Subject: 400 W servo motor for our small-axis drives

We build compact drives for packaging and assembly machines, and we need our own AC servo motor to sell with them. We expect to take 100,000 a year. The complete motor with its encoder should cost us no more than about 40 euros ex works.

It must give 400 W: 1.27 N m at 3000 rpm continuously, 3.81 N m at peak, and 5000 rpm at most. Our drive supplies three phases at 220 V, 2.1 A continuous and 6.5 A peak. The motor has no brake. Customers hang belt pulleys on it, so the shaft must carry 245 N across it, 25 mm in front of the mounting face, and 74 N of thrust either way. The bearings should last 15,000 hours at 3000 rpm under those loads.

It replaces other motors on existing machines, so the front is fixed: 60 mm square flange, spigot 50 h7 x 3, four M5 screws on a 70 mm circle, put in from the motor's side. The shaft is 14 h6 and reaches 30 mm from the mounting face, with a 5 x 5 key to DIN 6885 and an M5 thread in its end. Motors stand side by side at 66 mm. Behind the mounting face there is 100 mm, and above the shaft's axis 45 mm with the connectors capped. Please stay under 1.5 kg.

Machines are hosed down, so we need IP67 with the cables plugged in, in air up to 40 °C. Insulation must be class F.

Both cables must unplug. Power has three phases and earth. The encoder cable carries 5 V, an RS-485 pair, a screen and a 3.6 V backup cell. The drive expects a 23-bit absolute angle, and turns must be counted while the machine is off.

The designer's answer:

**Torque from 2.1 A**

The drive fixes the winding. 1.27 N m from 2.1 A asks for at least 0.61 N m/A, and 5000 rpm from 220 V forbids much more than 40 V per 1000 rpm. I aim for 41 V between leads, which is 0.68 N m/A.

The 60 mm frame leaves about 56 mm for the stator after a 2 mm wall. Twelve slots with one coil per tooth keep the end turns short. Eight poles would give a winding factor of 0.866 and cogging every 15°. Ten give 0.933 and cogging every 6°, so I take ten. Two rows of magnets, staggered by 3°, then cancel the main cogging wave.

With a 38 mm bore, a 38 mm stack, 264 turns per phase and about 0.9 T in the gap, the phase voltage is 2 x 264 x 0.93 x 0.9 x 0.019 x 0.038 = 0.32 V s/rad at its crest. That is the 41 V. Each tooth therefore takes 66 turns of 0.45 mm wire: 10.5 mm² of copper in 20.4 mm² of half slot.

That filling decides how the stator is built. A needle winding a whole ring needs a free lane down every slot, and near the shoes my coils and liners leave none. So the stator is twelve separate teeth, wound in the open and then closed into a ring. Each is 76 stamped sheets of 0.5 mm M400-50A, locked together in the die. Tongue and groove line up the yokes, and the heated housing shrinks on with 0.06 to 0.08 mm. Aluminium outgrows steel by 56 x 9.8e-6 x 80 = 0.044 mm at 80 K of rise, so some grip remains, and the potting holds too.

Resistance between leads is 2 x 264 x 0.106 m x 0.0172 / 0.159 = 6.1 ohm, so the copper gives off 1.5 x 6.1 x 2.1² = 40 W cold, and 1.43 times as much, about 57 W, at 130 °C. At 13 A/mm² in the wire I want a good path out, and I pot the whole winding in epoxy against the housing. End caps are PPS-GF40, which stands class F. The slot liners stand 2.35 mm out of the stack; with their own 0.15 mm that makes 2.5 mm of creepage round the end.

The rotor has a stamped core of 32 mm with ten ribs that place the magnets. The magnets are bonded to the core and to the brass ring at their outer end, then banded with aramid to 37.2 mm, which leaves a 0.4 mm air gap. At 5000 rpm a 2.7 g magnet pulls with only about 13 N, so the band is a second safeguard to the bond. The two stamped brass rings also take balancing putty.

**245 N on a shaft in an aluminium casting**

The bearing centres lie 9.2 and 69.5 mm behind the mounting face. The pulley load puts 245 x 94.5 / 60.3 = 384 N on the front bearing and 139 N on the rear one.

A 14 mm shaft needs a 15 mm bore in front. A thin 6902 would save room, but with outward thrust and preload it lasts only about 4,000 hours. A 6202 sees an equivalent load of 0.56 x 384 + 1.8 x 167 = 516 N, and (7650 / 516)³ million turns are about 18,100 hours at 3000 rpm. The rear bearing is a 6001.

The front bearing locates the shaft both ways, between shoulders and circlips. A press fit would lose 0.027 mm of grip in warm aluminium, so I bond the outer ring into a 35.02 mm seat. The rear bearing slides, and a wave washer pushes it forward. The washer is 2.15 mm high when free and gives 100 N at 1.4 mm. At its working height of 1.45 mm it gives about 93 N, more than the 74 N of thrust. Bearing widths and end play differ from motor to motor, so the shim behind the washer is chosen to the measured gap. Steps of 0.1 mm keep the washer between 1.4 and 1.5 mm, which is 100 to 87 N.

The C45 shaft sees about 25 MPa of bending at its circlip groove and front undercut. That is low even with a notch factor of three. Its journals are ground, and it can be hardened under the seal lip, which isn't specified yet.

For the housing I weigh an extruded tube with a milled flange against one casting. The tube adds a joint to seal and a second part to centre. At 100,000 a year and 40 euros, die-cast A380 wins, with flange and body in one. Bearing seat, stator seat and rear register all open to the rear, so they can be bored in one chucking. Four reliefs along the corners give room for the M5 heads. The end shield is also die-cast, and its four M3 screws sit one to a side, because the corners are taken.

**Angle, water and two plugs**

A glass-disc encoder would be more accurate, but it costs more and dislikes heat and grease. I choose a 6 mm magnet in a brass holder on the shaft's end, facing an angle sensor on a round board. A moulded PBT carrier centres the board on the hole behind the rear bearing, and a steel disc in the moulded cover screens it from magnetic fields behind the motor. Two field latches count turns on the backup cell. Board parts are 125 °C grades.

Neighbours at 66 mm leave no room at the sides, so both receptacles stand on top. Three 0.5 mm² leads run from the power receptacle through a window in the housing to a ring-shaped board behind the coils, which joins opposite coil pairs and closes the star. The earth pin stands higher than the others, so it makes first, and has its own screw into bare metal. Seven fine wires run down a 4.4 x 6.6 mm passage in the shield; the finished harness passes it with its plug on.

A lip seal, two O-rings and two moulded gaskets keep water out. All are FKM, since I expect the body to pass 100 °C. That burns a hand, so the warning label carries the hot-surface sign, and the manual calls for a perforated guard wherever people can reach the motor; how much warmer the winding gets behind one has to be tested. Bearings, circlips, the lip seal, O-rings, magnets, receptacles and screws are bought.

**Building and opening it**

The wound ring goes into the hot housing, the earth contact is screwed on, and the winding is potted round a mandrel. The power receptacle follows. The 35 mm front bearing then passes through the 38 mm stator bore and gets its circlip. The balanced rotor goes in from the rear, then its circlip from the front. Now the gap behind the rear bearing is gauged and the shim chosen; the shield, the shaft seal and the key follow. Encoder receptacle, carrier, board and cover come last, so four M2 screws open the encoder for service. The price of the bonded front bearing is that it needs heat to come out.

**Against the brief**

- Continuous 1.27 N m: 1.43 N m cold at 2.1 A. N42SH loses about 0.11% per kelvin, so magnets at 100 °C leave 1.30, before iron loss and seal drag. Those can easily take more than the 0.03 N m to spare, so they must be worked out before the magnet grade is settled, then tested.
- Peak 3.81 N m: about 4.1 cold at 6.5 A. With hot magnets a 36 mm stack would give an estimated 3.65, some 4% too little, and more turns don't fit, since the slot is full. So the stack is 38 mm long, for 3.65 x 38 / 36 = 3.85 N m; that costs 2 mm of length and raises 195 V at 5000 rpm to 206 V. It clears the brief by only 1%, on an estimate, and scaling the cold figure to 100 °C gives 4.1 x 0.91 = 3.73 N m, a miss. So a field calculation at 6.5 A must settle magnet grade and tooth width before release, and the hot peak is to be tested.
- 5000 rpm: the winding makes 206 V of the 220 V. Torque left at that speed is to be tested.
- Shaft loads: met; 3 x 25 = 75 MPa is far below the 250 MPa or so that C45 bears in reversed bending. Bearing life: met for fatigue, with 18,100 hours at the front by calculation. In a seat 0.25 mm shallower, bearings of full width and no end play would press the washer to 1.2 mm and 127 N, and only about 14,000 hours would remain. The deeper seat and the chosen shim prevent that, at the price of a gauging step. Even at 1.4 mm and 100 N the front bearing sees 0.56 x 384 + 1.8 x 174 = 528 N, which leaves about 16,900 hours. Past 100 °C common grease is unlikely to last 15,000 hours, so a high-temperature one must be specified. Grease and seal life are to be tested.
- Front interface: met, with a 60 mm flange, spigot 50 h7 x 3, holes for M5 on 70 mm, and a shaft 14 h6 x 30 with its key and M5 thread.
- Mounting screws from the motor's side: met, but the encoder receptacle's shelf overhangs one of them. That one needs an angled key, for which about 64 mm is free over its head.
- Room: met, with 91 of 100 mm behind the face, 40.5 of 45 mm above the axis and 60.1 of 66 mm across the label.
- Mass: met at 1.3 of 1.5 kg.
- IP67: to be tested. It covers immersion, not jets, so hosing needs a test of its own. The thinnest places are 0.8 mm of wall under the power receptacle's blind screw holes and about 1.1 mm beside the wire passage, toward a cover screw and toward a corner relief.
- Class F: I estimate 120 to 145 °C in the winding, depending on the mounting plate. To be tested. The ring board's common FR4 is rated for only about 130 °C, so it must become a 155 °C laminate.
- Plug-in cables: met in layout. Turn counting: not shown, as the board is drawn without its chips; counting with the power off is to be tested.
- 23-bit angle: planned as a reported word. The sensor itself should resolve 21 bits, and the rest is averaging; sensor, latches and controller must still be chosen.
- 40 euros: not costed; parts and assembly must be priced before release. The one-piece casting, stamped packs and magnetic encoder serve it.

design.py (build123d, millimetres) builds the pieces and their assembly, and ends with product, the parts list, where each made piece names the folder of its shop programs. Its other words: bodies: what moves as one, the first standing still; joins: how the copies of a body hold; joints: a tree, each at 0 in the pose drawn; cables: drawn only; order: each copy with the way it comes from, and how far; show: about six seconds of the product at work; stands: false if it is held, hung or bolted down; mounted: what a wall, door or bench holds; in_place: wound, tied or threaded where it sits; yearly: how many are made in a year; spec: the ratings, loads, sizes and flows of such a product; drives: what moves each axis; tools: tool points with their payload; tolerances: datums, sizes and fits that matter, by piece. Part 1 of 2:

FILE: design.py
"""400 W AC servo motor: 60 mm frame, twelve slots, ten poles, magnetic encoder, no brake.

Pieces on the shaft's axis are drawn as seen from the rear: z runs rearward, y points up.
Sizes named _AT are measured rearward from the mounting face.
"""
import functools
import math

from build123d import *


# Flange and housing; 60 mm servo frame: spigot 50 h7, four M5 on a circle of 70
FRAME = 60
FLANGE_T, FLANGE_R, FLANGE_CHAMFER = 6.5, 5, 0.4
BOLT_CIRCLE, BOLT_HOLE, BOLT_SINK = 70, 5.5, 6.1
SPOT_FACE_D, SPOT_FACE_AT = 9.5, 6.3  # square seats for ISO 4762 M5 heads
SPIGOT_D, SPIGOT_H = 50, 3
HOUSING_L = 75
RELIEF_R, LOBE_R, RELIEF_DRAFT, BLEND_R = 5, 2, 2, 1
POCKET_IN, POCKET_OUT, POCKET_DEEP, POCKET_RIB, POCKET_DRAFT = 19, 22.3, 2, 5, 7
SEAL_D, SEAL_W = 29, 5
DRAFT = 1
LEAD_IN = 0.4
HALF = FRAME / 2
BOLT_XY = BOLT_CIRCLE / 2 * math.cos(math.radians(45))

# Bores of the housing
FRONT_BEARING = (15, 21.4, 35, 11)  # 6202, sealed: bore, inner ring, outside, width
FRONT_BEARING_AT, LIP_D = 3.7, 26.5
FRONT_SEAT_D = FRONT_BEARING[2] + 0.02  # 35 G7, with room for retaining compound
BORE_CLIP_D, BORE_CLIP_W, BORE_CLIP_T = 37, 1.6, 1.5  # DIN 472, 35
BOSS_D, BOSS_AT, WELL_AT, WELL_D, WELL_DRAFT, RIB_T, RIB_AT = 41, 17.6, 3.5, 53, 2.5, 2.4, 13
COIL_ROOM_D, COIL_ROOM_AT = 55, 17.8  # it clears the insulator's gate mark
STATOR_D, STACK_AT = 56, 24.1
REGISTER_D, REGISTER_AT = 56.2, 63
WINDOW_W, WINDOW_L, WINDOW_AT, WINDOW_R = 9.2, 4, 68.6, 1.7
EARTH_X, EARTH_AT = 6, 63.85  # the earth screw, under the power receptacle, where the housing is left unpainted
POWER_PILOT = (1.8, 3.3)  # plain hole and depth for thread-forming M2; 0.8 of wall stays to the bore
FRONT_BEARING_END = FRONT_BEARING_AT + FRONT_BEARING[3]

# Tapped holes: thread, tap drill, tapped depth, drilled depth
SHIELD_TAP = (3, 2.5, 9.5, 11)
EARTH_TAP = (3, 2.5, 4.3, 4.3)  # through the wall
COVER_TAP = (2, 1.6, 4.6, 5.3)
SHELF_TAP = (2, 1.6, 4.6, 5.3)
SHAFT_TAP = (5, 4.2, 10, 13)

# End shield, measured rearward from its joint face
SHIELD_L, SHIELD_EDGE = 16, 0.6
EAR_XY, EAR_L, EAR_HOLE, NOTCH_R, NOTCH_EDGE = (-16.6, 26.7), 11.5, 3.4, 3.3, 1.2
SHELF_X, SHELF_W, SHELF_L, SHELF_TOP, SHELF_TIP, SHELF_ROOT = 19.3, 20.5, 11, 31, 27, 23.4
REAR_BEARING = (12, 17.1, 28, 8)  # 6001, sealed
REAR_BEARING_AT, WAVE_H, HUB_D, HUB_HOLE = 65.5, 1.45, 34.4, 20  # the wave washer's working height; a thicker shim takes up the bearings' undersize widths and end play
SHIM = (20, 28, 0.2)  # DIN 988; it keeps the wave washer, 2.15 high when free, off the aluminium
REGISTER_L, REGISTER_PLAY, REGISTER_IN = 3.8, 0.03, 51.4
REGISTER_RING, REGISTER_GROOVE = (54, 1.2), (54.4, 1.6)  # O-ring bore and cord, groove root and width
FLOOR_FRONT, FLOOR_REAR, CHAMBER_D, CHAMBER_DRAFT = -0.5, 2.3, 49.4, 2
COVER_SEAT, COVER_PILOT_D, COVER_PILOT_L, GLAND_D, GLAND_L, GLAND_LEAD = 12.6, 49.8, 3.5, 52.3, 2.3, 0.5
COVER_SCREW_XY, COVER_PLAY = (12.2, 25.9), 0.25  # the screws stand outside the O-ring, so their holes stay blind, clear of the wires' passage
POST_R, POST_ANGLES, POST_BOSS_D, POST_BOSS_AT = 20, (90, 210, 330), 5, -1.5  # the motor's leads pass under the upper boss
WIRE_POCKET, WIRE_FLOOR, WIRE_WAY = (10.3, 6.9), 27.6, (4.4, 6.6)  # the harness passes with its plug on, turned sideways
PRY_ANGLES, PRY_W, PRY_FROM, PRY_DEEP, PRY_TAB = (0, 270), 5, 27.4, 1, (29.2, 4)  # notches for a blade, and reach and width of the cover's tabs over them

# Encoder cover and its magnetic screen
COVER_D, COVER_T, COVER_EAR_R, COVER_WALL, COVER_PLUG_D, COVER_PLUG_L, COVER_RING = 54, 1.6, 2.4, 1.6, 49.6, 3.3, (49, 1.8)
SCREEN_D, SCREEN_T = 44.6, 0.8
COVER_H = SHIELD_L - COVER_SEAT

# Shaft; end 14 h6 x 30 with a key to DIN 6885 and an M5 centre thread
SHAFT_D, SHAFT_OUT, SHAFT_CHAMFER, SHAFT_SINK = 14, 30, 0.8, 6.2
KEY_W, KEY_L, KEY_BACK, KEY_HOLE, KEY_HOLE_FROM, KEYWAY_DEEP, KEYWAY_W = 5, 22, 0.8, 3, 8.3, 3, 4.98  # the keyway is 5 P9
JOURNAL_AT, SHAFT_CLIP_D, SHAFT_CLIP_W, SHAFT_CLIP_T = 1, 14.3, 1.1, 1  # DIN 471, 15
COLLAR_D, CORE_BORE, CORE_PRESS, SHOULDER_D, SHAFT_END_AT = 19, 17, 0.06, 16, 74.5
UNDERCUT_W, UNDERCUT_DEEP = 1.1, 0.2
STEM_D, STEM_L, STEM_PLAY, STEM_HOLE_L = 6, 5, 0.03, 7

# Stator of twelve segments, each a pack of one tooth; TOOTH_SHOE and TOOTH_ROOT run outward along its middle
SLOTS, SHEET, SHEETS = 12, 0.5, 76
STATOR_BORE, STATOR_SHRINK = 38, 0.06  # with the seat's tolerance, a shrink fit of 0.06 to 0.08
TOOTH_W, TOOTH_SHOE, TOOTH_ROOT, SLOT_MOUTH, SLOT_R = 4.2, 19.9, 25.1, 1.5, 0.25
TONGUE_R, TONGUE_W, TONGUE_H, TONGUE_TIP = 27, 1.1, 0.55, 0.4  # tongue and groove line up the yokes
LOCK_H, LOCK_GRIP, TOOTH_LOCK_D, TOOTH_LOCKS = 0.25, 0.02, 1.1, (21.3, 23.6)  # half-sheared studs lock each sheet to the next
PEG_R, PEG_HOLE, PEG_D, PEG_L = 26.2, 1.3, 1.2, 1.5
LINER_T, LINER_OVER, LINER_PLAY, LINER_SEAM = 0.15, 2.35, 0.05, 0.1  # round the liner's end, 2.5 of creepage to the core
SADDLE_H, SADDLE_R, SADDLE_HOLLOW, FLANGE_FROM, FLANGE_W, FLANGE_H = 2.75, 0.3, (3.7, 1.6, 1.5), 19.1, 8.8, 5.7
WALL_D, WALL_W, WALL_H, STANDOFF, STANDOFF_PITCH, STANDOFF_H = 54, 11.6, 5.7, (1, 2.4), 5.4, 6.6
PIN_R, PIN_D, PIN_L, PIN_DEEP = 25.85, 0.8, 4.8, 2.6
WIRE_D, TURNS, COIL_BUILD = 0.45, 66, 3.65  # 0.5 over the enamel, in layers of 9, 9, 9, 9, 9, 9, 8 and 4 turns
RING_BOARD_D, RING_BOARD_HOLE, RING_BOARD_T, PIN_HOLE = 54.8, 38.6, 1, 1
LEAD_GAP_W, LEAD_GAP_FROM, LEAD_GAP_R, LEAD_D = 9, 23, 1, 1.3  # a notch in board and resin lets the leads down to the window
RESIN_OVER = 0.8  # it covers the board, the pins and the ends of the leads
FIRST_TOOTH, LEAD_R, LEAD_HOLE = 135, 23.6, 1.1
LEAD_ANGLES = {"U": 150, "V": 180, "W": 30}
SLOT_PITCH, STACK_L = 360 / SLOTS, SHEET * SHEETS
STACK_END, LINER_L = STACK_AT + STACK_L, STACK_L + 2 * LINER_OVER
LEDGE_H = LINER_OVER + LINER_PLAY
COIL_FROM, COIL_TO = TOOTH_SHOE + LINER_T, TOOTH_ROOT - LINER_T
RING_BOARD_AT = STACK_END + STANDOFF_H
BOARD_TOP = RING_BOARD_AT + RING_BOARD_T
TOOTH_ANGLES = [FIRST_TOOTH - k * SLOT_PITCH for k in range(SLOTS)]

# Rotor
POLES, STAGGER = 10, 3
CORE_D, CORE_RIB_W, CORE_RIB_H = 32, 0.8, 0.5
MAGNET_CROWN, MAGNET_EDGE, MAGNET_ARC, MAGNET_L, BOND = 2.5, 1, 32.6, 18.9, 0.03
ROTOR_D, CORE_LOCK_D, CORE_LOCKS = 37.2, 1.5, 5
BALANCE_D, BALANCE_T, BALANCE_HOLE, BALANCE_CIRCLE, BALANCE_HOLES = 36.5, 2, 2.5, 26, 10

# Encoder
HOLDER_D, HOLDER_L, SENSE_MAGNET = 10, 6, (6, 2.5)
CARRIER_T, CARRIER_H, CARRIER_WALL_D, CARRIER_WALL, CARRIER_POST_D, CARRIER_PILOT_L, CARRIER_PLAY = 1.5, 5.4, 26, 1.3, 5.2, 1.8, 0.2
BOARD_PEG_D, BOARD_PEG_R, BOARD_PEG_ANGLES, BOARD_PEG_HOLE, BOARD_PEG_TIP = 1.4, 13.2, (150, 285), 1.5, 0.3
BOARD_D, BOARD_T, BOARD_NOTCH, BOARD_NOTCH_R, M2_CLEAR = 45, 1.2, (9.5, 8.5), 2, 2.4
SOCKET_XY, SOCKET, PLUG, PLUG_OUT, PLUG_NOSE, PLUG_GRIP = (14.5, -1), (9, 4.25, 2.95), (8, 5, 2.8), 2, 2.2, 0.06  # SH pattern, 1 mm pitch, seven ways
CARRIER_AT = HOUSING_L + FLOOR_REAR
BOARD_AT = CARRIER_AT + CARRIER_H

# Receptacles: length across the motor, width along it, height
POWER_AT, POWER_BASE, POWER_LEDGE, POWER_SHROUD, POWER_SCREWS = 65.75, (28, 17.5, 4.8), 3.4, (14.8, 11.4, 4.2), (24, 13.4)
POWER_CAP, POWER_DOME, POWER_CROWN = (28.4, 18, 1.7), (18.4, 14.4, 3.2), (11.5, 7, 0.8)
ENCODER_AT, ENCODER_BASE, ENCODER_LEDGE, ENCODER_SHROUD, ENCODER_SCREWS = 80.5, (20.5, 10.5, 3.3), 1.6, (10, 6, 3.2), 16.4
ENCODER_CAP, ENCODER_DOME, ENCODER_CROWN = (21, 10.8, 1.6), (13.2, 9, 2.7), (7, 4, 0.7)
BASE_R, SHROUD_R, SHROUD_WALL, DOME_R, DOME_SLOPE, DOME_EDGE, CAP_GRIP = 1.6, 0.8, 0.8, 2, 14, 0.6, 0.3
POWER_GASKET, ENCODER_GASKET, GASKET_W, GASKET_H, GASKET_GROOVE = (19.6, 11.6, 3), (10.6, 7.1, 2), 0.9, 1.3, (1.4, 0.95)
CELL, CELL_PITCH, CELL_ROW, CELL_TOP, CELL_FOOT = 2.4, 3.2, 1.7, 8.3, 2  # each power contact stands in a cell of its own
SKIRT_FOOT, SKIRT_REACH = 1, 0.3  # toward the earth screw the chimneys reach further down, and that far past the leads' middle
POWER_CONTACTS = [(k * CELL_PITCH, CELL_ROW) for k in (1, 0, -1)]  # U, V, W
EARTH_CONTACT, EARTH_LEADS = (0, -CELL_ROW), 0.8  # it stands that much higher: it makes first and breaks last
EARTH_FOOT, EARTH_SCREW_L = (5.5, 0.4, 2.4), 4  # its foot: ring, thickness and width of the arm
ENCODER_CONTACTS = [(2.7 - 0.9 * k, -0.9 * (-1) ** k) for k in range(7)]
POWER_CONTACT, ENCODER_CONTACT, CONTACT_GRIP, CONTACT_PLAY = (1, 5, 1.4, 1.3), (0.6, 4.6, 1, 0.8), 0.06, 0.05  # diameter and length of the pin and of its crimp barrel
POWER_HOLLOW, POWER_TAIL, ENCODER_HOLLOW, ENCODER_TAIL = 3.2, 3, 2.2, 1.4  # room under a receptacle, and where its contacts end
HEAD_POCKET = (3.6, 0.8)  # the power cap goes over the heads of the screws

# Labels: length along the motor, height, corner radius; the rating label is drawn blank
HOT_SIGN_R, HOT_SIGN_LINE = 7.5, 1  # the warning triangle's corners, before rounding, and its frame
LABEL_T, RATING_LABEL, RATING_AT, WARNING_LABEL, WARNING_RISE = 0.1, (51.5, 29.5, 1.5), 37.3, (14.5, 25, 0.8), 1

UP = (Align.CENTER, Align.CENTER, Align.MIN)
DOWN = (Align.CENTER, Align.CENTER, Align.MAX)


def tan(degrees):
    return math.tan(math.radians(degrees))


def polar(r, degrees):
    return r * math.cos(math.radians(degrees)), r * math.sin(math.radians(degrees))


def turned_by(point, degrees):
    c, s = polar(1, degrees)
    return point[0] * c - point[1] * s, point[0] * s + point[1] * c


def pinwheel(point):
    return [turned_by(point, 90 * k) for k in range(4)]


def rounded_outline(corners, plane=Plane.XY):
    """A face through corners (x, y) or (x, y, radius)."""
    with BuildSketch(plane) as outline:
        with BuildLine():
            Polyline(*[c[:2] for c in corners], close=True)
        make_face()
        for radius in sorted({c[2] for c in corners if len(c) > 2}):
            spots = [c[:2] for c in corners if c[2:] == (radius,)]
            fillet([v for v in outline.vertices() if any(math.dist((v.X, v.Y), s) < 1e-4 for s in spots)], radius)
    face = outline.sketch.face()
    return face if face.normal_at().dot(plane.z_dir) > 0 else -face


def sharp_corners(sketch):
    ways = lambda v: [e % (0 if (e @ 0 - Vector(v)).length < 1e-4 else 1) for e in sketch.edges() if min((e @ t - Vector(v)).length for t in (0, 1)) < 1e-4]
    return [v for v in sketch.vertices() if abs(Vector.dot(*ways(v))) < 0.98]


def half_section(*corners):
    """The half section of a round piece, from corners (diameter, z) or (diameter, z, radius)."""
    return rounded_outline([(c[0] / 2, *c[1:]) for c in corners], Plane.XZ)


def drafted(outline, height, angle):
    """The outline raised along z, its sides leaning in by the angle."""
    with BuildPart() as prism:
        extrude(outline, amount=height, dir=(0, 0, 1))
        draft([f for f in prism.faces() if abs(f.normal_at().Z) < 0.5], Plane.XY.offset(outline.center().Z), angle)
    return prism.part


def drilled(tap, point=118):
    """A blind tapped hole, sunk from z = 0 toward -z."""
    thread, drill, tapped, deep = tap
    tip = drill / 2 * tan(90 - point / 2)
    with BuildPart() as hole:
        revolve(half_section((0, 0), (thread, 0), (thread, -tapped), (drill, -tapped), (drill, -deep), (0, -deep - tip)), Axis.Z)
    return hole.part


def frame_corners(inset=0.0):
    """The square body, with a relief about each bolt hole."""
    side, wall = HALF - inset, BOLT_XY - RELIEF_R - inset
    root = wall + RELIEF_R * tan(RELIEF_DRAFT)
    mouth = root - (side - root) * tan(RELIEF_DRAFT)
    quarter = [(side, mouth, LOBE_R - inset), (root, root, RELIEF_R + inset), (mouth, side, LOBE_R - inset)]
    return [(*turned_by(c, 90 * k), c[2]) for k in range(4) for c in quarter]


# ---------------------------------------------------------------- housing

POWER_SCREW_SPOTS = [(i * POWER_SCREWS[0] / 2, POWER_AT + j * POWER_SCREWS[1] / 2) for i, j in ((1, -1), (1, 1), (-1, 1), (-1, -1))]


def well():
    """The cored ring between bearing boss and wall, less its four ribs."""
    lean = (BOSS_AT - WELL_AT) * tan(WELL_DRAFT)
    with BuildPart() as room:
        revolve(half_section((BOSS_D, BOSS_AT), (BOSS_D + 2 * lean, WELL_AT, 1.5), (WELL_D - 2 * lean, WELL_AT, 1.5), (WELL_D, BOSS_AT)), Axis.Z)
        with BuildSketch(Plane.XY.offset(RIB_AT)):
            with PolarLocations((BOSS_D + WELL_D) / 4, 4, 45):
                Rectangle(WELL_D - BOSS_D, RIB_T)
        extrude(amount=WELL_AT - RIB_AT - 1, taper=-WELL_DRAFT, mode=Mode.SUBTRACT)
    return room.part


def blend():
    """The fillet where the reliefs meet the flange."""
    with BuildPart() as root:
        with Locations((0, 0, SPOT_FACE_AT)):
            Box(2 * FRAME, 2 * FRAME, 1, align=DOWN)
        extrude(Pos(0, 0, SPOT_FACE_AT) * rounded_outline(frame_corners(0.02)), amount=2 * BLEND_R)
        fillet([e for e in root.edges().group_by(Axis.Z)[2] if max(abs(e.center().X), abs(e.center().Y)) < HALF], BLEND_R)
        with BuildSketch():
            RectangleRounded(FRAME - 0.2, FRAME - 0.2, FLANGE_R)
        extrude(amount=HOUSING_L, mode=Mode.INTERSECT)
    return root.part


def housing_outside():
    """Flange, body and spigot with its pockets, still solid."""
    rise = (BOLT_CIRCLE / 2 - HALF) * tan(1.5)  # the flange's back is a flat cone, which lets the die's slides go
    with BuildPart() as body:
        with BuildSketch():
            RectangleRounded(FRAME, FRAME, FLANGE_R)
        extrude(amount=FLANGE_T + 1)
        revolve(half_section((0, 0), (BOLT_CIRCLE + 20, 0), (BOLT_CIRCLE + 20, FLANGE_T - 2 * rise), (BOLT_CIRCLE - 20, FLANGE_T + 2 * rise), (0, FLANGE_T + 2 * rise)), Axis.Z, mode=Mode.INTERSECT)
        extrude(rounded_outline(frame_corners()), amount=HOUSING_L)
        add(blend())
        Cylinder(SPIGOT_D / 2, SPIGOT_H, align=DOWN)
        with BuildSketch(Plane.XY.offset(-SPIGOT_H)) as pockets:
            Circle(POCKET_OUT)
            Circle(POCKET_IN, mode=Mode.SUBTRACT)
            for turn in (45, 135):
                Rectangle(FRAME, POCKET_RIB, rotation=turn, mode=Mode.SUBTRACT)
            fillet(pockets.vertices(), 0.6)
        extrude(amount=POCKET_DEEP, taper=POCKET_DRAFT, mode=Mode.SUBTRACT)
    return body.part


HOUSING_FRONT_BORE = [(SEAL_D + LEAD_IN, -SPIGOT_H), (SEAL_D, -SPIGOT_H + LEAD_IN), (SEAL_D, SEAL_W - SPIGOT_H), (LIP_D, SEAL_W - SPIGOT_H), (LIP_D, FRONT_BEARING_AT)]
HOUSING_BEARING_BORE = [(FRONT_SEAT_D + 2 * LEAD_IN, BOSS_AT), (FRONT_SEAT_D, BOSS_AT - LEAD_IN), (FRONT_SEAT_D, FRONT_BEARING_AT), (LIP_D, FRONT_BEARING_AT)]
HOUSING_STATOR_BORE = [(REGISTER_D + 2 * LEAD_IN, HOUSING_L), (REGISTER_D, HOUSING_L - 2 * LEAD_IN), (REGISTER_D, REGISTER_AT + 0.5), (STATOR_D, REGISTER_AT), (STATOR_D, STACK_AT), (COIL_ROOM_D, STACK_AT), (COIL_ROOM_D, COIL_ROOM_AT), (WELL_D, COIL_ROOM_AT)]


@functools.cache
def make_housing():
    with BuildPart() as housing:
        add(housing_outside())
        face = housing.faces().filter_by(Plane.XY).filter_by(lambda f: abs(f.center().Z) < 1e-6)[0]
        chamfer(face.outer_wire().edges(), FLANGE_CHAMFER)
        revolve(half_section((SPIGOT_D - 2 * LEAD_IN, -SPIGOT_H), (SPIGOT_D + 1, -SPIGOT_H), (SPIGOT_D + 1, -SPIGOT_H + LEAD_IN + 0.5)), Axis.Z, mode=Mode.SUBTRACT)
        with PolarLocations(BOLT_CIRCLE / 2, 4, 45):
            Cylinder(BOLT_HOLE / 2, FLANGE_T + 1, align=UP, mode=Mode.SUBTRACT)
            Cone(BOLT_SINK / 2, 0, BOLT_SINK / 2, align=UP, mode=Mode.SUBTRACT)
            with Locations((0, 0, SPOT_FACE_AT)):
                Cylinder(SPOT_FACE_D / 2, 2 * BLEND_R, align=UP, mode=Mode.SUBTRACT)
        # seal seat, bearing seat, stator seat and register
        revolve(half_section((0, -SPIGOT_H), *HOUSING_FRONT_BORE, *HOUSING_BEARING_BORE[-2::-1], (WELL_D, BOSS_AT), *HOUSING_STATOR_BORE[::-1], (0, HOUSING_L)), Axis.Z, mode=Mode.SUBTRACT)
        add(well(), mode=Mode.SUBTRACT)
        with Locations((0, 0, FRONT_BEARING_END)):
            Cylinder(BORE_CLIP_D / 2, BORE_CLIP_W, align=UP, mode=Mode.SUBTRACT)
        with Locations(*[(x, y, HOUSING_L) for x, y in pinwheel(EAR_XY)]):
            add(drilled(SHIELD_TAP), mode=Mode.SUBTRACT)
        # window for the leads, the earth screw's thread and blind holes for the power receptacle
        with BuildSketch(Plane((0, HALF, WINDOW_AT), (1, 0, 0), (0, 1, 0))):
            RectangleRounded(WINDOW_W, WINDOW_L, WINDOW_R)
        extrude(amount=-5, mode=Mode.SUBTRACT)
        with Locations(*[Location((x, HALF, z), (-90, 0, 0)) for x, z in POWER_SCREW_SPOTS]):
            Cylinder(POWER_PILOT[0] / 2, POWER_PILOT[1], align=DOWN, mode=Mode.SUBTRACT)
        with Locations(Location((EARTH_X, HALF, EARTH_AT), (-90, 0, 0))):
            Cylinder(EARTH_TAP[0] / 2, EARTH_TAP[2], align=DOWN, mode=Mode.SUBTRACT)
    return housing.part


# ---------------------------------------------------------------- end shield and cover

SHELF_Z = ENCODER_AT - HOUSING_L
SHELF_SCREW_X = [SHELF_X - ENCODER_SCREWS / 2, SHELF_X + ENCODER_SCREWS / 2]
HUB_AT = REAR_BEARING_AT - HOUSING_L
HUB_FLOOR = HUB_AT + REAR_BEARING[3] + WAVE_H + SHIM[2]
WAY_X = SHELF_X - (WIRE_POCKET[0] - WIRE_WAY[0]) / 2 + 0.15


def cover_outline(play=0.0):
    """A disc with four ears and two tabs."""
    reach, angle = math.hypot(*COVER_SCREW_XY), math.degrees(math.atan2(COVER_SCREW_XY[1], COVER_SCREW_XY[0]))
    with BuildSketch() as outline:
        Circle(COVER_D / 2 + play)
        with PolarLocations(reach - 3, 4, angle):
            SlotCenterToCenter(6, 2 * (COVER_EAR_R + play))
        if not play:
            with Locations(*[Rot(0, 0, a) * Pos(PRY_TAB[0], 0) for a in PRY_ANGLES]):
                RectangleRounded(6, PRY_TAB[1], 1, align=(Align.MAX, Align.CENTER))
        fillet(sharp_corners(outline), 1.2 - play)
    return outline.sketch


def shelf(top=SHELF_TOP):
    """The pad for the encoder receptacle, which overhangs one relief."""
    left, right = SHELF_X - SHELF_W / 2, SHELF_X + SHELF_W / 2
    with BuildPart() as pad:
        extrude(rounded_outline([(left, SHELF_ROOT), (SHELF_X - 1, SHELF_ROOT), (right, SHELF_TIP, 0.8), (right, top + 1), (left, top + 1)]), amount=SHELF_L, taper=DRAFT)
        with Locations((SHELF_X, top, 0)):
            Box(2 * SHELF_W, 5, 4 * SHELF_L, align=(Align.CENTER, Align.MIN, Align.CENTER), mode=Mode.SUBTRACT)
    return pad.part


def notched_outline():
    """The shield behind its four ears, with a notch for each screw's head."""
    with BuildSketch() as outline:
        add(rounded_outline(frame_corners(EAR_L * tan(DRAFT))))
        with Locations(*pinwheel((EAR_XY[0] + NOTCH_R - 6, EAR_XY[1] - NOTCH_R + 6))):
            RectangleRounded(12, 12, NOTCH_R, mode=Mode.SUBTRACT)
        fillet(sharp_corners(outline), NOTCH_EDGE)
    return outline.sketch


def shield_outside():
    """The drafted body with its screw notches, shelf, and the cover's recess and pry notches, still solid."""
    with BuildPart() as body:
        add(drafted(rounded_outline(frame_corners()), EAR_L, DRAFT))
        add(drafted(Pos(0, 0, EAR_L) * notched_outline(), SHIELD_L - EAR_L, DRAFT))
        fillet(body.faces().sort_by(Axis.Z)[-1].edges(), SHIELD_EDGE)
        add(shelf())
        add(drafted(Pos(0, 0, COVER_SEAT) * cover_outline(COVER_PLAY), COVER_H + 1, -2), mode=Mode.SUBTRACT)
        for start, floor, width in ((GLAND_D / 2, COVER_SEAT, PRY_W + 0.2), (PRY_FROM, COVER_SEAT - PRY_DEEP, PRY_W)):
            with BuildSketch(Plane.XY.offset(floor)):
                with Locations(*[Rot(0, 0, a) * Pos(start, 0) for a in PRY_ANGLES]):
                    Rectangle(6, width, align=(Align.MIN, Align.CENTER))
            extrude(amount=SHIELD_L - floor + 1, taper=-3, mode=Mode.SUBTRACT)
    return body.part


def shield_webs():
    """Floor, bearing hub and screw bosses inside the shield."""
    hub_foot = HUB_D + 2 * (FLOOR_FRONT - HUB_AT) * tan(2)
    with BuildPart() as webs:
        revolve(half_section((0, HUB_AT), (HUB_D, HUB_AT), (hub_foot, FLOOR_FRONT, 0.9), (REGISTER_IN - 0.4, FLOOR_FRONT, 0.9), (REGISTER_IN, -REGISTER_L),
                             (REGISTER_D - REGISTER_PLAY, -REGISTER_L), (REGISTER_D - REGISTER_PLAY, 0), (0, 0)), Axis.Z)
        with BuildSketch(Plane.XY.offset(POST_BOSS_AT)):
            with PolarLocations(POST_R - 2, 3, POST_ANGLES[0]):
                SlotCenterToCenter(4, POST_BOSS_D)
        extrude(amount=-POST_BOSS_AT, taper=-3)
    return webs.part


def chamber():
    """The encoder's room."""
    foot = CHAMBER_D - 2 * (COVER_SEAT - FLOOR_REAR) * tan(CHAMBER_DRAFT)
    with BuildPart() as room:
        revolve(half_section((0, FLOOR_REAR), (foot, FLOOR_REAR, 0.9), (CHAMBER_D, COVER_SEAT), (0, COVER_SEAT)), Axis.Z)
    return room.part


def wire_way():
    """The pocket under the encoder receptacle and the passage from it to the encoder."""
    with BuildPart() as way:
        with BuildSketch(Plane((SHELF_X, SHELF_TOP + 1, SHELF_Z), (1, 0, 0), (0, -1, 0))):
            RectangleRounded(*WIRE_POCKET, 1)
        extrude(amount=SHELF_TOP + 1 - WIRE_FLOOR, taper=1.5)
        with BuildSketch(Plane((WAY_X, WIRE_FLOOR, SHELF_Z), (1, 0, 0), (0, -1, 0))):
            RectangleRounded(*WIRE_WAY, 0.9)
        extrude(amount=12, taper=1.5)
    return way.part


SHIELD_REGISTER = [(REGISTER_D - REGISTER_PLAY - 2 * LEAD_IN, -REGISTER_L), (REGISTER_D - REGISTER_PLAY, -REGISTER_L + LEAD_IN), (REGISTER_D - REGISTER_PLAY, 0)]
SHIELD_BORE = [(REAR_BEARING[2] + 2 * LEAD_IN, HUB_AT), (REAR_BEARING[2], HUB_AT + LEAD_IN), (REAR_BEARING[2], HUB_FLOOR), (HUB_HOLE, HUB_FLOOR), (HUB_HOLE, FLOOR_REAR)]


@functools.cache
def make_end_shield():
    thread = SHELF_TAP[0]
    with BuildPart() as shield:
        add(shield_outside())
        add(shield_webs())
        add(chamber(), mode=Mode.SUBTRACT)
        add(wire_way(), mode=Mode.SUBTRACT)
        with Locations(*pinwheel(EAR_XY)):
            Cylinder(EAR_HOLE / 2, SHIELD_L, align=UP, mode=Mode.SUBTRACT)
        # bearing seat, register with its O-ring groove, and the cover's gland
        revolve(half_section((0, HUB_AT), *SHIELD_BORE, (0, FLOOR_REAR)), Axis.Z, mode=Mode.SUBTRACT)
        revolve(half_section(*SHIELD_REGISTER[:2], (REGISTER_D + 1, -REGISTER_L + LEAD_IN), (REGISTER_D + 1, -REGISTER_L)), Axis.Z, mode=Mode.SUBTRACT)
        with BuildSketch(Plane.XY.offset(-REGISTER_L / 2)):
            Circle(HALF)
            Circle(REGISTER_GROOVE[0] / 2, mode=Mode.SUBTRACT)
        extrude(amount=REGISTER_GROOVE[1] / 2, both=True, mode=Mode.SUBTRACT)
        revolve(half_section((0, COVER_SEAT), (GLAND_D + 2 * GLAND_LEAD, COVER_SEAT), (GLAND_D, COVER_SEAT - GLAND_LEAD), (GLAND_D, COVER_SEAT - GLAND_L), (COVER_PILOT_D, COVER_SEAT - GLAND_L),
                             (COVER_PILOT_D, COVER_SEAT - COVER_PILOT_L), (0, COVER_SEAT - COVER_PILOT_L)), Axis.Z, mode=Mode.SUBTRACT)
        # tapped holes for cover, encoder and receptacle
        with Locations(*[(x, y, COVER_SEAT) for x, y in pinwheel(COVER_SCREW_XY)]):
            add(drilled(COVER_TAP), mode=Mode.SUBTRACT)
        with PolarLocations(POST_R, 3, POST_ANGLES[0]):
            Cylinder(thread / 2, 8, mode=Mode.SUBTRACT)
        with Locations(Location((SHELF_SCREW_X[0], SHELF_TOP, SHELF_Z), (-90, 0, 0))):
            add(drilled(SHELF_TAP), mode=Mode.SUBTRACT)
        with Locations(Location((SHELF_SCREW_X[1], SHELF_TOP, SHELF_Z), (-90, 0, 0))):
            Cylinder(thread / 2, 6, align=DOWN, mode=Mode.SUBTRACT)
    return shield.part


def make_encoder_cover():
    plug, inside = COVER_PLUG_D, COVER_PLUG_D - 2 * COVER_WALL
    with BuildPart() as cover:
        add(drafted(cover_outline().face(), COVER_T, DRAFT))
        revolve(half_section((0, -COVER_PLUG_L), (plug - 2 * LEAD_IN, -COVER_PLUG_L), (plug, LEAD_IN - COVER_PLUG_L), (plug, COVER_T), (plug - 1, COVER_H, 1.2), (0, COVER_H)), Axis.Z)
        revolve(half_section((0, -COVER_PLUG_L), (inside, -COVER_PLUG_L), (inside - 0.5, COVER_H - COVER_WALL, 0.5), (0, COVER_H - COVER_WALL)), Axis.Z, mode=Mode.SUBTRACT)
        with Locations(*pinwheel(COVER_SCREW_XY)):
            Cylinder(M2_CLEAR / 2, COVER_T, align=UP, mode=Mode.SUBTRACT)
    return cover.part


def make_magnetic_screen():
    with BuildPart() as screen:
        Cylinder(SCREEN_D / 2, SCREEN_T, align=UP)
    return screen.part


# ---------------------------------------------------------------- stator


def on_joint(r, side, inset=0.0):
    """A point of the plane where a segment meets its neighbour on that side, moved into the segment by inset."""
    return turned_by((r, -side * inset), side * SLOT_PITCH / 2)


def across_at(along, inset):
    """How far from the tooth's middle the line lies that runs inset inside the joint."""
    return along * tan(SLOT_PITCH / 2) - inset / polar(1, SLOT_PITCH / 2)[0]


def segment_side(side, inner, outer):
    """One side of the segment on +x, from the radius inner to the radius outer; its joint has a tongue on +y and a groove on -y."""
    mouth = SLOT_MOUTH / 2
    slot = [(TOOTH_SHOE, across_at(TOOTH_SHOE, mouth), SLOT_R), (TOOTH_SHOE, TOOTH_W / 2, SLOT_R), (TOOTH_ROOT, TOOTH_W / 2, SLOT_R), (TOOTH_ROOT, across_at(TOOTH_ROOT, 0))]
    tongue = [on_joint(TONGUE_R - TONGUE_W / 2, side), (*on_joint(TONGUE_R, side, -side * TONGUE_H), TONGUE_TIP), on_joint(TONGUE_R + TONGUE_W / 2, side)]
    return [on_joint(math.sqrt(inner**2 - mouth**2), side, mouth), *[(c[0], side * c[1], *c[2:]) for c in slot], *tongue, on_joint(outer, side)]


@functools.cache
def segment_outline():
    with BuildSketch() as outline:
        add(rounded_outline(segment_side(-1, STATOR_BORE / 2 - 1, HALF) + segment_side(1, STATOR_BORE / 2 - 1, HALF)[::-1]))
        with Locations(Rot(0, 0, 180)):
            Circle((STATOR_D + STATOR_SHRINK) / 2, mode=Mode.INTERSECT)
            Circle(STATOR_BORE / 2, mode=Mode.SUBTRACT)
    return outline.sketch


@functools.cache
def make_stator_lamination():
    with BuildPart() as sheet:
        extrude(segment_outline(), amount=SHEET)
        with Locations((PEG_R, 0)):
            Cylinder(PEG_HOLE / 2, SHEET, align=UP, mode=Mode.SUBTRACT)
        with Locations(*[(along, 0) for along in TOOTH_LOCKS]):
            Cylinder(TOOTH_LOCK_D / 2, LOCK_H, align=UP, mode=Mode.SUBTRACT)
            with Locations((0, 0, SHEET)):
                Cylinder((TOOTH_LOCK_D + LOCK_GRIP) / 2, LOCK_H, align=UP)
    return sheet.part


def liner_corners(inset):
    """The line of the liner on a tooth's +y side, that far inside it: from the seam round shoe, tooth and yoke, back to the seam."""
    shoe, yoke, middle, radius = TOOTH_SHOE + inset, TOOTH_ROOT - inset, (TOOTH_SHOE + TOOTH_ROOT) / 2, SLOT_R + 0.05 - inset
    flap = lambda along: (along, across_at(along, LINER_PLAY + inset))
    return [flap(middle - LINER_SEAM / 2), (*flap(shoe), radius), (shoe, TOOTH_W / 2 + inset, radius), (yoke, TOOTH_W / 2 + inset, radius), (*flap(yoke), radius), flap(middle + LINER_SEAM / 2)]


@functools.cache
def make_slot_liner():
    """It wraps one side of a coil all round; its two flaps stand open for winding, and are drawn folded shut."""
    with BuildPart() as liner:
        extrude(rounded_outline(liner_corners(0) + liner_corners(LINER_T)[::-1]), amount=LINER_L / 2, both=True)
    return liner.part


def yoke_wall(start):
    with BuildSketch() as wall:
        with Locations((start, 0)):
            Rectangle(HALF - start, WALL_W, align=(Align.MIN, Align.CENTER))
        with Locations(Rot(0, 0, 180)):
            Circle(WALL_D / 2, mode=Mode.INTERSECT)
    return wall.sketch


@functools.cache
def make_stator_insulator():
    """The end cap of one tooth. Its foot continues the tooth under the liners' ends, and a ledge all round the foot stops them."""
    from_left = (Align.MIN, Align.CENTER)
    with BuildPart() as insulator:
        with BuildSketch() as foot:
            with Locations((FLANGE_FROM, 0)):
                Rectangle(TOOTH_SHOE - FLANGE_FROM, FLANGE_W, align=from_left)
                Rectangle(TOOTH_ROOT - FLANGE_FROM, TOOTH_W, align=from_left)
            add(yoke_wall(TOOTH_ROOT))
            fillet(foot.vertices().filter_by(lambda v: abs(abs(v.Y) - TOOTH_W / 2) < 1e-4), SLOT_R)
        extrude(amount=LEDGE_H)
        with BuildSketch(Plane.YZ.offset(TOOTH_SHOE)) as crown:
            with Locations((0, LEDGE_H)):
                Rectangle(TOOTH_W + 2 * LINER_T, SADDLE_H - LEDGE_H, align=(Align.CENTER, Align.MIN))
            fillet(crown.vertices().group_by(Axis.Y)[-1], SADDLE_R)
        extrude(amount=TOOTH_ROOT - TOOTH_SHOE)
        with BuildSketch(Plane.XY.offset(LEDGE_H)):
            with Locations((FLANGE_FROM, 0)):
                Rectangle(COIL_FROM - FLANGE_FROM, FLANGE_W, align=from_left)
        extrude(amount=FLANGE_H - LEDGE_H, taper=0.5)
        add(drafted(Pos(0, 0, LEDGE_H) * yoke_wall(COIL_TO), WALL_H - LEDGE_H, 0.5))
        with BuildSketch(Plane.XY.offset(WALL_H)):  # these hold the top layers and carry the connection board
            with Locations((COIL_TO + LINER_PLAY, -STANDOFF_PITCH / 2), (COIL_TO + LINER_PLAY, STANDOFF_PITCH / 2)):
                Rectangle(*STANDOFF, align=from_left)
        extrude(amount=STANDOFF_H - WALL_H, taper=DRAFT)
        with BuildSketch():  # the hollow goes over the end sheet's studs
            with Locations((sum(TOOTH_LOCKS) / 2, 0)):
                SlotOverall(*SADDLE_HOLLOW[:2])
        extrude(amount=SADDLE_HOLLOW[2], taper=DRAFT, mode=Mode.SUBTRACT)
        with Locations((PEG_R, 0)):
            Cylinder(PEG_D / 2, PEG_L, align=DOWN)
        with Locations((PIN_R, 0, WALL_H)):
            Cylinder(PIN_D / 2, PIN_DEEP, align=DOWN, mode=Mode.SUBTRACT)
    return insulator.part


@functools.cache
def make_coil_pair(hollow=True):
    """Two neighbouring coils of one wire, wound in opposite senses, with the ends wrapped round their pins; if not hollow, the room that they take."""
    eye, wire_z = (TOOTH_W + 2 * LINER_T, STACK_L + 2 * SADDLE_H), STACK_L / 2 + WALL_H
    least = across_at(COIL_FROM, LINER_PLAY + LINER_T) - eye[0] / 2  # at the shoe the slot has room for six layers
    full_from = COIL_FROM + (COIL_BUILD - least) / tan(SLOT_PITCH / 2)
    with BuildPart() as coil:
        for along, build in ((COIL_FROM, least), (full_from, COIL_BUILD), (COIL_TO, COIL_BUILD)):
            with BuildSketch(Plane.YZ.offset(along)):
                RectangleRounded(eye[0] + 2 * build, eye[1] + 2 * build, build + SADDLE_R)
        loft(ruled=True)
        if hollow:
            with BuildSketch(Plane.YZ.offset(COIL_FROM)):
                RectangleRounded(*eye, SADDLE_R)
            extrude(amount=COIL_TO - COIL_FROM, mode=Mode.SUBTRACT)
            chamfer([e for f in coil.faces().filter_by(Plane.YZ) for e in f.edges()], 0.1)
        with Locations((COIL_TO - 1, 0, wire_z)):
            Box(PIN_R + 0.5 - COIL_TO, WIRE_D, WIRE_D, align=(Align.MIN, Align.CENTER, Align.MIN))
        with BuildSketch(Plane.XY.offset(wire_z)):
            with Locations((PIN_R, 0)):
                Circle(PIN_D / 2 + WIRE_D - 0.05)
                Circle(PIN_D / 2, mode=Mode.SUBTRACT)
        extrude(amount=WIRE_D)
    with BuildPart() as pair:
        with PolarLocations(0, 2, 0, -2 * SLOT_PITCH):
            add(coil.part)
        with Locations(Location((*polar(COIL_TO - 0.5, -SLOT_PITCH / 2), STACK_L / 2 + SADDLE_H + 1.5), (0, 0, -SLOT_PITCH / 2))):
            Cylinder(WIRE_D / 2, 4, rotation=(90, 0, 0))  # the wire crosses from one coil to the other
    return pair.part


@functools.cache
def make_terminal_pin():
    with BuildPart() as pin:
        Cylinder(PIN_D / 2, PIN_L, align=UP)
    return pin.part


def make_connection_board():
    with BuildPart() as board:
        with BuildSketch():
            Circle(RING_BOARD_D / 2)
            Circle(RING_BOARD_HOLE / 2, mode=Mode.SUBTRACT)
            with Locations((0, LEAD_GAP_FROM)):
                RectangleRounded(LEAD_GAP_W, HALF, LEAD_GAP_R, align=(Align.CENTER, Align.MIN), mode=Mode.SUBTRACT)
            with PolarLocations(PIN_R, SLOTS, FIRST_TOOTH):
                Circle(PIN_HOLE / 2, mode=Mode.SUBTRACT)
            with Locations(*[polar(LEAD_R, a) for a in LEAD_ANGLES.values()]):
                Circle(LEAD_HOLE / 2, mode=Mode.SUBTRACT)
        extrude(amount=RING_BOARD_T)
    return board.part


FLIPS = [Rot(180, 0, 0), Rot(0, 0, 0)]  # front and rear of a tooth, or its two sides
MIDDLES = [Location((0, 0, STACK_AT + STACK_L / 2), (0, 0, a)) for a in TOOTH_ANGLES]
INSULATOR_PLACES = [middle * flip * Pos(0, 0, STACK_L / 2) for middle in MIDDLES for flip in FLIPS]
LINER_PLACES = [middle * flip for middle in MIDDLES for flip in FLIPS]
PIN_PLACES = [middle * Pos(PIN_R, 0, STACK_L / 2 + WALL_H - PIN_DEEP) for middle in MIDDLES]
EARTH_SCREW_PLACE = Location((EARTH_X, HALF + EARTH_FOOT[1], EARTH_AT), (-90, 0, 0))


def make_potting():
    """Epoxy, poured under vacuum with the flange down and the window plugged. A plain mandrel of the stator's bore stands on the bearing boss,
    and is drawn out to the rear. The resin that soaks into liners and coils isn't drawn."""
    top, yoke = BOARD_TOP + RESIN_OVER, 2 * TOOTH_ROOT + 0.6
    ring = half_section((STATOR_BORE, BOSS_AT), (WELL_D, BOSS_AT), *HOUSING_STATOR_BORE[:4:-1], (yoke, STACK_AT), (yoke, STACK_END), (STATOR_D, STACK_END), *HOUSING_STATOR_BORE[3:1:-1],
                        (REGISTER_D, top), (STATOR_BORE, top))
    pack = extrude(segment_outline(), amount=STACK_L / 2, both=True)
    wrapped = extrude(rounded_outline(liner_corners(0)), amount=LINER_L / 2, both=True)
    with BuildPart() as resin:
        revolve(ring, Axis.Z)
        add(well())
        with Locations((0, 0, RING_BOARD_AT)):
            add(make_connection_board(), mode=Mode.SUBTRACT)
        with BuildSketch(Plane.XY.offset(RING_BOARD_AT + 0.2)):
            with Locations((0, LEAD_GAP_FROM)):
                RectangleRounded(LEAD_GAP_W, HALF, LEAD_GAP_R, align=(Align.CENTER, Align.MIN))
        extrude(amount=REGISTER_L, mode=Mode.SUBTRACT)
        with Locations(*[(*polar(LEAD_R, a), RING_BOARD_AT) for a in LEAD_ANGLES.values()]):  # the leads stand in it
            Cylinder(LEAD_D / 2 + 0.1, REGISTER_L, align=UP, mode=Mode.SUBTRACT)
        with Locations(EARTH_SCREW_PLACE):
            Cylinder(EARTH_TAP[0] / 2, EARTH_SCREW_L - SEMS_WASHER[3][1], align=DOWN, mode=Mode.SUBTRACT)
        for places, piece in ((MIDDLES, pack), (LINER_PLACES, wrapped), (INSULATOR_PLACES, make_stator_insulator()), (MIDDLES[::2], make_coil_pair(hollow=False)), (PIN_PLACES, make_terminal_pin())):
            with Locations(*places):
                add(piece, mode=Mode.SUBTRACT)
    return resin.solids().sort_by(SortBy.VOLUME)[-1]


# ---------------------------------------------------------------- shaft and rotor

KEY_AT = -SHAFT_OUT + KEY_BACK
KEYWAY_FLOOR = SHAFT_D / 2 - KEYWAY_DEEP
SEAT_D = CORE_BORE + CORE_PRESS
SHAFT_FRONT = [(SHAFT_D - 2 * SHAFT_CHAMFER, -SHAFT_OUT), (SHAFT_D, SHAFT_CHAMFER - SHAFT_OUT), (SHAFT_D, JOURNAL_AT), (FRONT_BEARING[0], JOURNAL_AT + 0.5), (FRONT_BEARING[0], FRONT_BEARING_END),
               (COLLAR_D - 2 * LEAD_IN, FRONT_BEARING_END), (COLLAR_D, FRONT_BEARING_END + LEAD_IN), (COLLAR_D, STACK_AT - BALANCE_T)]
SHAFT_REAR = [(REAR_BEARING[0] - 2 * LEAD_IN, SHAFT_END_AT), (REAR_BEARING[0], SHAFT_END_AT - LEAD_IN), (REAR_BEARING[0], REAR_BEARING_AT), (SHOULDER_D, REAR_BEARING_AT),
              (SEAT_D, STACK_END + BALANCE_T), (SEAT_D, STACK_AT - BALANCE_T)]
SHAFT_GROOVES = [(SHAFT_CLIP_D, FRONT_BEARING_AT - SHAFT_CLIP_W, SHAFT_CLIP_W), (FRONT_BEARING[0] - 2 * UNDERCUT_DEEP, FRONT_BEARING_END - UNDERCUT_W, UNDERCUT_W),
                 (REAR_BEARING[0] - 2 * UNDERCUT_DEEP, REAR_BEARING_AT, UNDERCUT_W)]  # root, start, width


def make_shaft():
    with BuildPart() as shaft:
        revolve(half_section((0, -SHAFT_OUT), *SHAFT_FRONT, *SHAFT_REAR[::-1], (0, SHAFT_END_AT)), Axis.Z)
        for root, start, width in SHAFT_GROOVES:  # circlip groove and grinding undercuts
            revolve(half_section((root, start), (COLLAR_D, start), (COLLAR_D, start + width), (root, start + width)), Axis.Z, mode=Mode.SUBTRACT)
        with Locations(Location((0, 0, -SHAFT_OUT), (180, 0, 0))):
            add(drilled(SHAFT_TAP), mode=Mode.SUBTRACT)
            Cone(0, SHAFT_SINK / 2, SHAFT_SINK / 2, align=DOWN, mode=Mode.SUBTRACT)
        with Locations((0, 0, SHAFT_END_AT)):  # reamed hole for the magnet holder
            add(drilled((STEM_D, STEM_D - 0.2, STEM_HOLE_L - 1, STEM_HOLE_L)), mode=Mode.SUBTRACT)
            Cone(0, STEM_D / 2 + LEAD_IN, STEM_D / 2 + LEAD_IN, align=DOWN, mode=Mode.SUBTRACT)
        with BuildSketch(Plane((0, KEYWAY_FLOOR, KEY_AT + KEY_L), (0, 0, 1), (0, 1, 0))):
            SlotOverall(KEY_L + 2 * KEY_W, KEYWAY_W, align=(Align.MAX, Align.CENTER))
        extrude(amount=KEY_W, mode=Mode.SUBTRACT)
    return shaft.part


def make_key():
    with BuildPart() as key:
        with BuildSketch():
            Rectangle(KEY_L - KEY_W / 2, KEY_W, align=(Align.MIN, Align.CENTER))
            with Locations((KEY_L - KEY_W / 2, 0)):
                Circle(KEY_W / 2)
        extrude(amount=KEY_W)
        chamfer(key.edges().filter_by(Plane.XY), 0.25)
        with Locations((KEY_HOLE_FROM, 0)):
            Cylinder(KEY_HOLE / 2, KEY_W, align=UP, mode=Mode.SUBTRACT)
    return key.part


def make_rotor_lamination():
    with BuildPart() as sheet:
        with BuildSketch():
            Circle(CORE_D / 2)
            with PolarLocations(CORE_D / 2, POLES, 180 / POLES):
                RectangleRounded(2 * CORE_RIB_H, CORE_RIB_W, SHEET / 2)
            Circle(CORE_BORE / 2, mode=Mode.SUBTRACT)
        extrude(amount=SHEET)
        with PolarLocations(BALANCE_CIRCLE / 2, CORE_LOCKS):  # the end sheet's studs stand in the balance ring's holes
            Cylinder(CORE_LOCK_D / 2, LOCK_H, align=UP, mode=Mode.SUBTRACT)
            with Locations((0, 0, SHEET)):
                Cylinder((CORE_LOCK_D + LOCK_GRIP) / 2, LOCK_H, align=UP)
    return sheet.part


def make_rotor_magnet():
    seat, half = CORE_D / 2 + BOND, MAGNET_ARC / 2
    with BuildPart() as magnet:
        with BuildSketch():
            with BuildLine():
                inner = ThreePointArc(polar(seat, -half), (seat, 0), polar(seat, half))
                outer = ThreePointArc(polar(seat + MAGNET_EDGE, -half), (CORE_D / 2 + MAGNET_CROWN, 0), polar(seat + MAGNET_EDGE, half))
                Line(inner @ 0, outer @ 0)
                Line(inner @ 1, outer @ 1)
            make_face()
        extrude(amount=MAGNET_L, dir=(0, 0, 1))
    return magnet.part


def make_magnet_banding():
    with BuildPart() as band:
        Cylinder(ROTOR_D / 2, STACK_L, align=UP)
        Cylinder(CORE_D / 2 + MAGNET_CROWN, STACK_L, align=UP, mode=Mode.SUBTRACT)
    return band.part


def make_balance_ring():
    with BuildPart() as ring:
        with BuildSketch():
            Circle(BALANCE_D / 2)
            Circle(CORE_BORE / 2, mode=Mode.SUBTRACT)
            with PolarLocations(BALANCE_CIRCLE / 2, BALANCE_HOLES):
                Circle(BALANCE_HOLE / 2, mode=Mode.SUBTRACT)  # these take the balancing putty
        extrude(amount=BALANCE_T)
    return ring.part


HOLDER_STEM = [(STEM_D - STEM_PLAY - 2 * LEAD_IN, -STEM_L), (STEM_D - STEM_PLAY, LEAD_IN - STEM_L), (STEM_D - STEM_PLAY, 0), (HOLDER_D, 0)]
HOLDER_POCKET = SENSE_MAGNET[0] + 0.1


def make_magnet_holder():
    with BuildPart() as holder:
        revolve(half_section((0, -STEM_L), *HOLDER_STEM, (HOLDER_D, HOLDER_L - LEAD_IN), (HOLDER_D - 2 * LEAD_IN, HOLDER_L), (0, HOLDER_L)), Axis.Z)
        with Locations((0, 0, HOLDER_L)):
            Cylinder(HOLDER_POCKET / 2, SENSE_MAGNET[1], align=DOWN, mode=Mode.SUBTRACT)
    return holder.part


# ---------------------------------------------------------------- encoder

BOARD_PEGS = [polar(BOARD_PEG_R, a) for a in BOARD_PEG_ANGLES]
POSTS = [polar(POST_R, a) for a in POST_ANGLES]

def make_encoder_carrier():
    pilot, room = HUB_HOLE - CARRIER_PLAY, CARRIER_WALL_D - 2 * CARRIER_WALL
    with BuildPart() as carrier:
        with BuildSketch() as plate:
            Circle(CARRIER_WALL_D / 2 + 1.8)
            with PolarLocations(POST_R - 5, 3, POST_ANGLES[0]):
                SlotCenterToCenter(10, CARRIER_POST_D + 0.6)
            fillet(sharp_corners(plate), 1.5)
        extrude(amount=CARRIER_T, taper=DRAFT)
        with BuildSketch():
            Circle(CARRIER_WALL_D / 2)
            with Locations(*POSTS):
                Circle(CARRIER_POST_D / 2)
            with Locations(*BOARD_PEGS):
                Circle(1.3)
        extrude(amount=CARRIER_H, taper=DRAFT)
        revolve(half_section((0, 0), (pilot, 0), (pilot, LEAD_IN - CARRIER_PILOT_L), (pilot - 2 * LEAD_IN, -CARRIER_PILOT_L), (0, -CARRIER_PILOT_L)), Axis.Z)
        revolve(half_section((0, -CARRIER_PILOT_L), (pilot - 3, -CARRIER_PILOT_L), (pilot - 2.8, CARRIER_T), (room, CARRIER_T, 0.4), (room + 0.2, CARRIER_H), (0, CARRIER_H)), Axis.Z, mode=Mode.SUBTRACT)
        with Locations(*POSTS):
            Cone(M2_CLEAR / 2 - 0.1, M2_CLEAR / 2, CARRIER_H, align=UP, mode=Mode.SUBTRACT)
        with Locations(*[(x, y, CARRIER_H) for x, y in BOARD_PEGS]):
            Cylinder(BOARD_PEG_D / 2, BOARD_T + BOARD_PEG_TIP, align=UP)
        chamfer(carrier.edges().group_by(Axis.Z)[-1], BOARD_PEG_TIP)
    return carrier.part


def make_encoder_board():
    with BuildPart() as board:
        with BuildSketch():
            Circle(BOARD_D / 2)
            with Locations(BOARD_NOTCH):  # the wires rise through this notch
                RectangleRounded(BOARD_D, BOARD_D, BOARD_NOTCH_R, align=(Align.MIN, Align.MIN), mode=Mode.SUBTRACT)
            with Locations(*POSTS):
                Circle(M2_CLEAR / 2, mode=Mode.SUBTRACT)
            with Locations(*BOARD_PEGS):
                Circle(BOARD_PEG_HOLE / 2, mode=Mode.SUBTRACT)
        extrude(amount=BOARD_T)
    return board.part


PLUG_Y, PLUG_Z = SOCKET[1] / 2 + PLUG_OUT, SOCKET[2] / 2


def make_encoder_plug(less=0.0):
    with BuildPart() as plug:
        with Locations((0, PLUG_Y - PLUG[1] / 2, PLUG_Z)):
            Box(PLUG[0] - less, PLUG[1], PLUG_NOSE)
            with Locations((0, 0, -PLUG_NOSE / 2)):
                Box(PLUG[0] - 2, PLUG[1], 0.6, mode=Mode.SUBTRACT)  # keyway
        with Locations((0, PLUG_Y - PLUG_OUT / 2, PLUG_Z)):
            Box(PLUG[0], PLUG_OUT, PLUG[2])
    return plug.part


def make_encoder_socket():
    with BuildPart() as socket:
        Box(*SOCKET, align=UP)
        add(make_encoder_plug(PLUG_GRIP), mode=Mode.SUBTRACT)
    return socket.part


# ---------------------------------------------------------------- receptacles, caps and labels; z points up


def gasket_line(size, width):
    with BuildSketch() as ring:
        RectangleRounded(size[0] + GASKET_W + width, size[1] + GASKET_W + width, size[2] + width / 2)
        RectangleRounded(size[0] + GASKET_W - width, size[1] + GASKET_W - width, size[2] - width / 2, mode=Mode.SUBTRACT)
    return ring.sketch


def receptacle(base, shroud, gasket, hollow):
    """Base and shroud, with the groove for the gasket and the room for the wires."""
    with BuildPart() as body:
        with BuildSketch():
            RectangleRounded(*base[:2], BASE_R)
        extrude(amount=base[2])
        with BuildSketch(Plane.XY.offset(base[2])):
            RectangleRounded(*shroud[:2], SHROUD_R)
            RectangleRounded(shroud[0] - 2 * SHROUD_WALL, shroud[1] - 2 * SHROUD_WALL, 0.3, mode=Mode.SUBTRACT)
            with Locations((shroud[0] / 5, SHROUD_WALL - shroud[1] / 2)):
                Rectangle(1, 0.8)  # key for the plug
        extrude(amount=shroud[2])
        extrude(gasket_line(gasket, GASKET_GROOVE[0]), amount=GASKET_GROOVE[1], mode=Mode.SUBTRACT)
        with BuildSketch():
            RectangleRounded(gasket[0] - 1.8, gasket[1] - 1.8, gasket[2] - 0.1)
        extrude(amount=hollow, mode=Mode.SUBTRACT)
    return body.part


def make_power_receptacle():
    with BuildPart() as socket:
        add(receptacle(POWER_BASE, POWER_SHROUD, POWER_GASKET, POWER_HOLLOW))
        # six cells inside the shroud, two of them empty without a brake, and a chimney under each phase
        with BuildSketch(Plane.XY.offset(POWER_BASE[2])):
            RectangleRounded(4 * CELL_PITCH - CELL, 2 * (CELL_ROW + CELL_PITCH) - CELL, 0.6)
            with GridLocations(CELL_PITCH, 2 * CELL_ROW, 3, 2):
                Rectangle(CELL, CELL, mode=Mode.SUBTRACT)
        extrude(amount=CELL_TOP - POWER_BASE[2])
        with BuildSketch(Plane.XY.offset(SKIRT_FOOT)):
            with Locations((0, CELL_ROW)):
                SlotCenterToCenter(2 * CELL_PITCH, 2 * POWER_CONTACT[2])
        extrude(amount=POWER_HOLLOW - SKIRT_FOOT)
        with Locations((0, CELL_ROW + SKIRT_REACH)):  # the leads bend away to the window on this side
            Box(3 * CELL_PITCH, POWER_CONTACT[2], CELL_FOOT, align=(Align.CENTER, Align.MIN, Align.MIN), mode=Mode.SUBTRACT)
        with Locations(*POWER_CONTACTS):
            Cylinder((POWER_CONTACT[0] - CONTACT_GRIP) / 2, POWER_BASE[2], align=UP, mode=Mode.SUBTRACT)
            Cylinder(POWER_CONTACT[2] / 2 + 0.1, POWER_TAIL + POWER_CONTACT[3], align=UP, mode=Mode.SUBTRACT)
        with Locations((*EARTH_CONTACT, POWER_HOLLOW)):  # it slides down over the earth contact
            Cylinder(POWER_CONTACT[0] / 2 + CONTACT_PLAY, POWER_BASE[2] - POWER_HOLLOW, align=UP, mode=Mode.SUBTRACT)
            Cone(POWER_CONTACT[0], 0, POWER_CONTACT[0], align=UP, mode=Mode.SUBTRACT)
        with BuildSketch(Plane.XY.offset(POWER_LEDGE)):
            with GridLocations(POWER_BASE[0], POWER_BASE[1], 2, 2):
                RectangleRounded(12.4, 10.4, 3)
        extrude(amount=POWER_BASE[2] - POWER_LEDGE, mode=Mode.SUBTRACT)
        with GridLocations(*POWER_SCREWS, 2, 2):
            Cylinder(1.1, POWER_LEDGE, align=UP, mode=Mode.SUBTRACT)
        with Locations(*[(side * POWER_SCREWS[0] / 2, 0, POWER_BASE[2]) for side in (-1, 1)]):
            Cylinder(1, 3.5, align=DOWN, mode=Mode.SUBTRACT)  # for the screws of the cable's plug
    return socket.part


def make_encoder_receptacle():
    with BuildPart() as socket:
        add(receptacle(ENCODER_BASE, ENCODER_SHROUD, ENCODER_GASKET, ENCODER_HOLLOW))
        with Locations(*ENCODER_CONTACTS):
            Cylinder((ENCODER_CONTACT[0] + CONTACT_PLAY) / 2, ENCODER_BASE[2], align=UP, mode=Mode.SUBTRACT)
        with BuildSketch(Plane.XY.offset(ENCODER_LEDGE)):
            with GridLocations(ENCODER_SCREWS + 4, 0, 2, 1):
                SlotCenterToCenter(4, 4.4)
        extrude(amount=ENCODER_BASE[2], mode=Mode.SUBTRACT)
        with GridLocations(ENCODER_SCREWS, 0, 2, 1):
            Cylinder(1.1, ENCODER_LEDGE, align=UP, mode=Mode.SUBTRACT)
        with Locations((0, 0, ENCODER_BASE[2])):
            with GridLocations(ENCODER_SCREWS, ENCODER_BASE[1] - 3.2, 2, 2):
                Cylinder(0.8, 2, align=DOWN, mode=Mode.SUBTRACT)  # for the screws of the cable's plug
    return socket.part


def make_contact(size):
    with BuildPart() as pin:
        Cylinder(size[0] / 2, size[1], align=UP)
        chamfer(pin.edges().sort_by(Axis.Z)[-1], size[0] / 4)
        Cylinder(size[2] / 2, size[3], align=UP)  # the barrel stops against the receptacle
    return pin.part
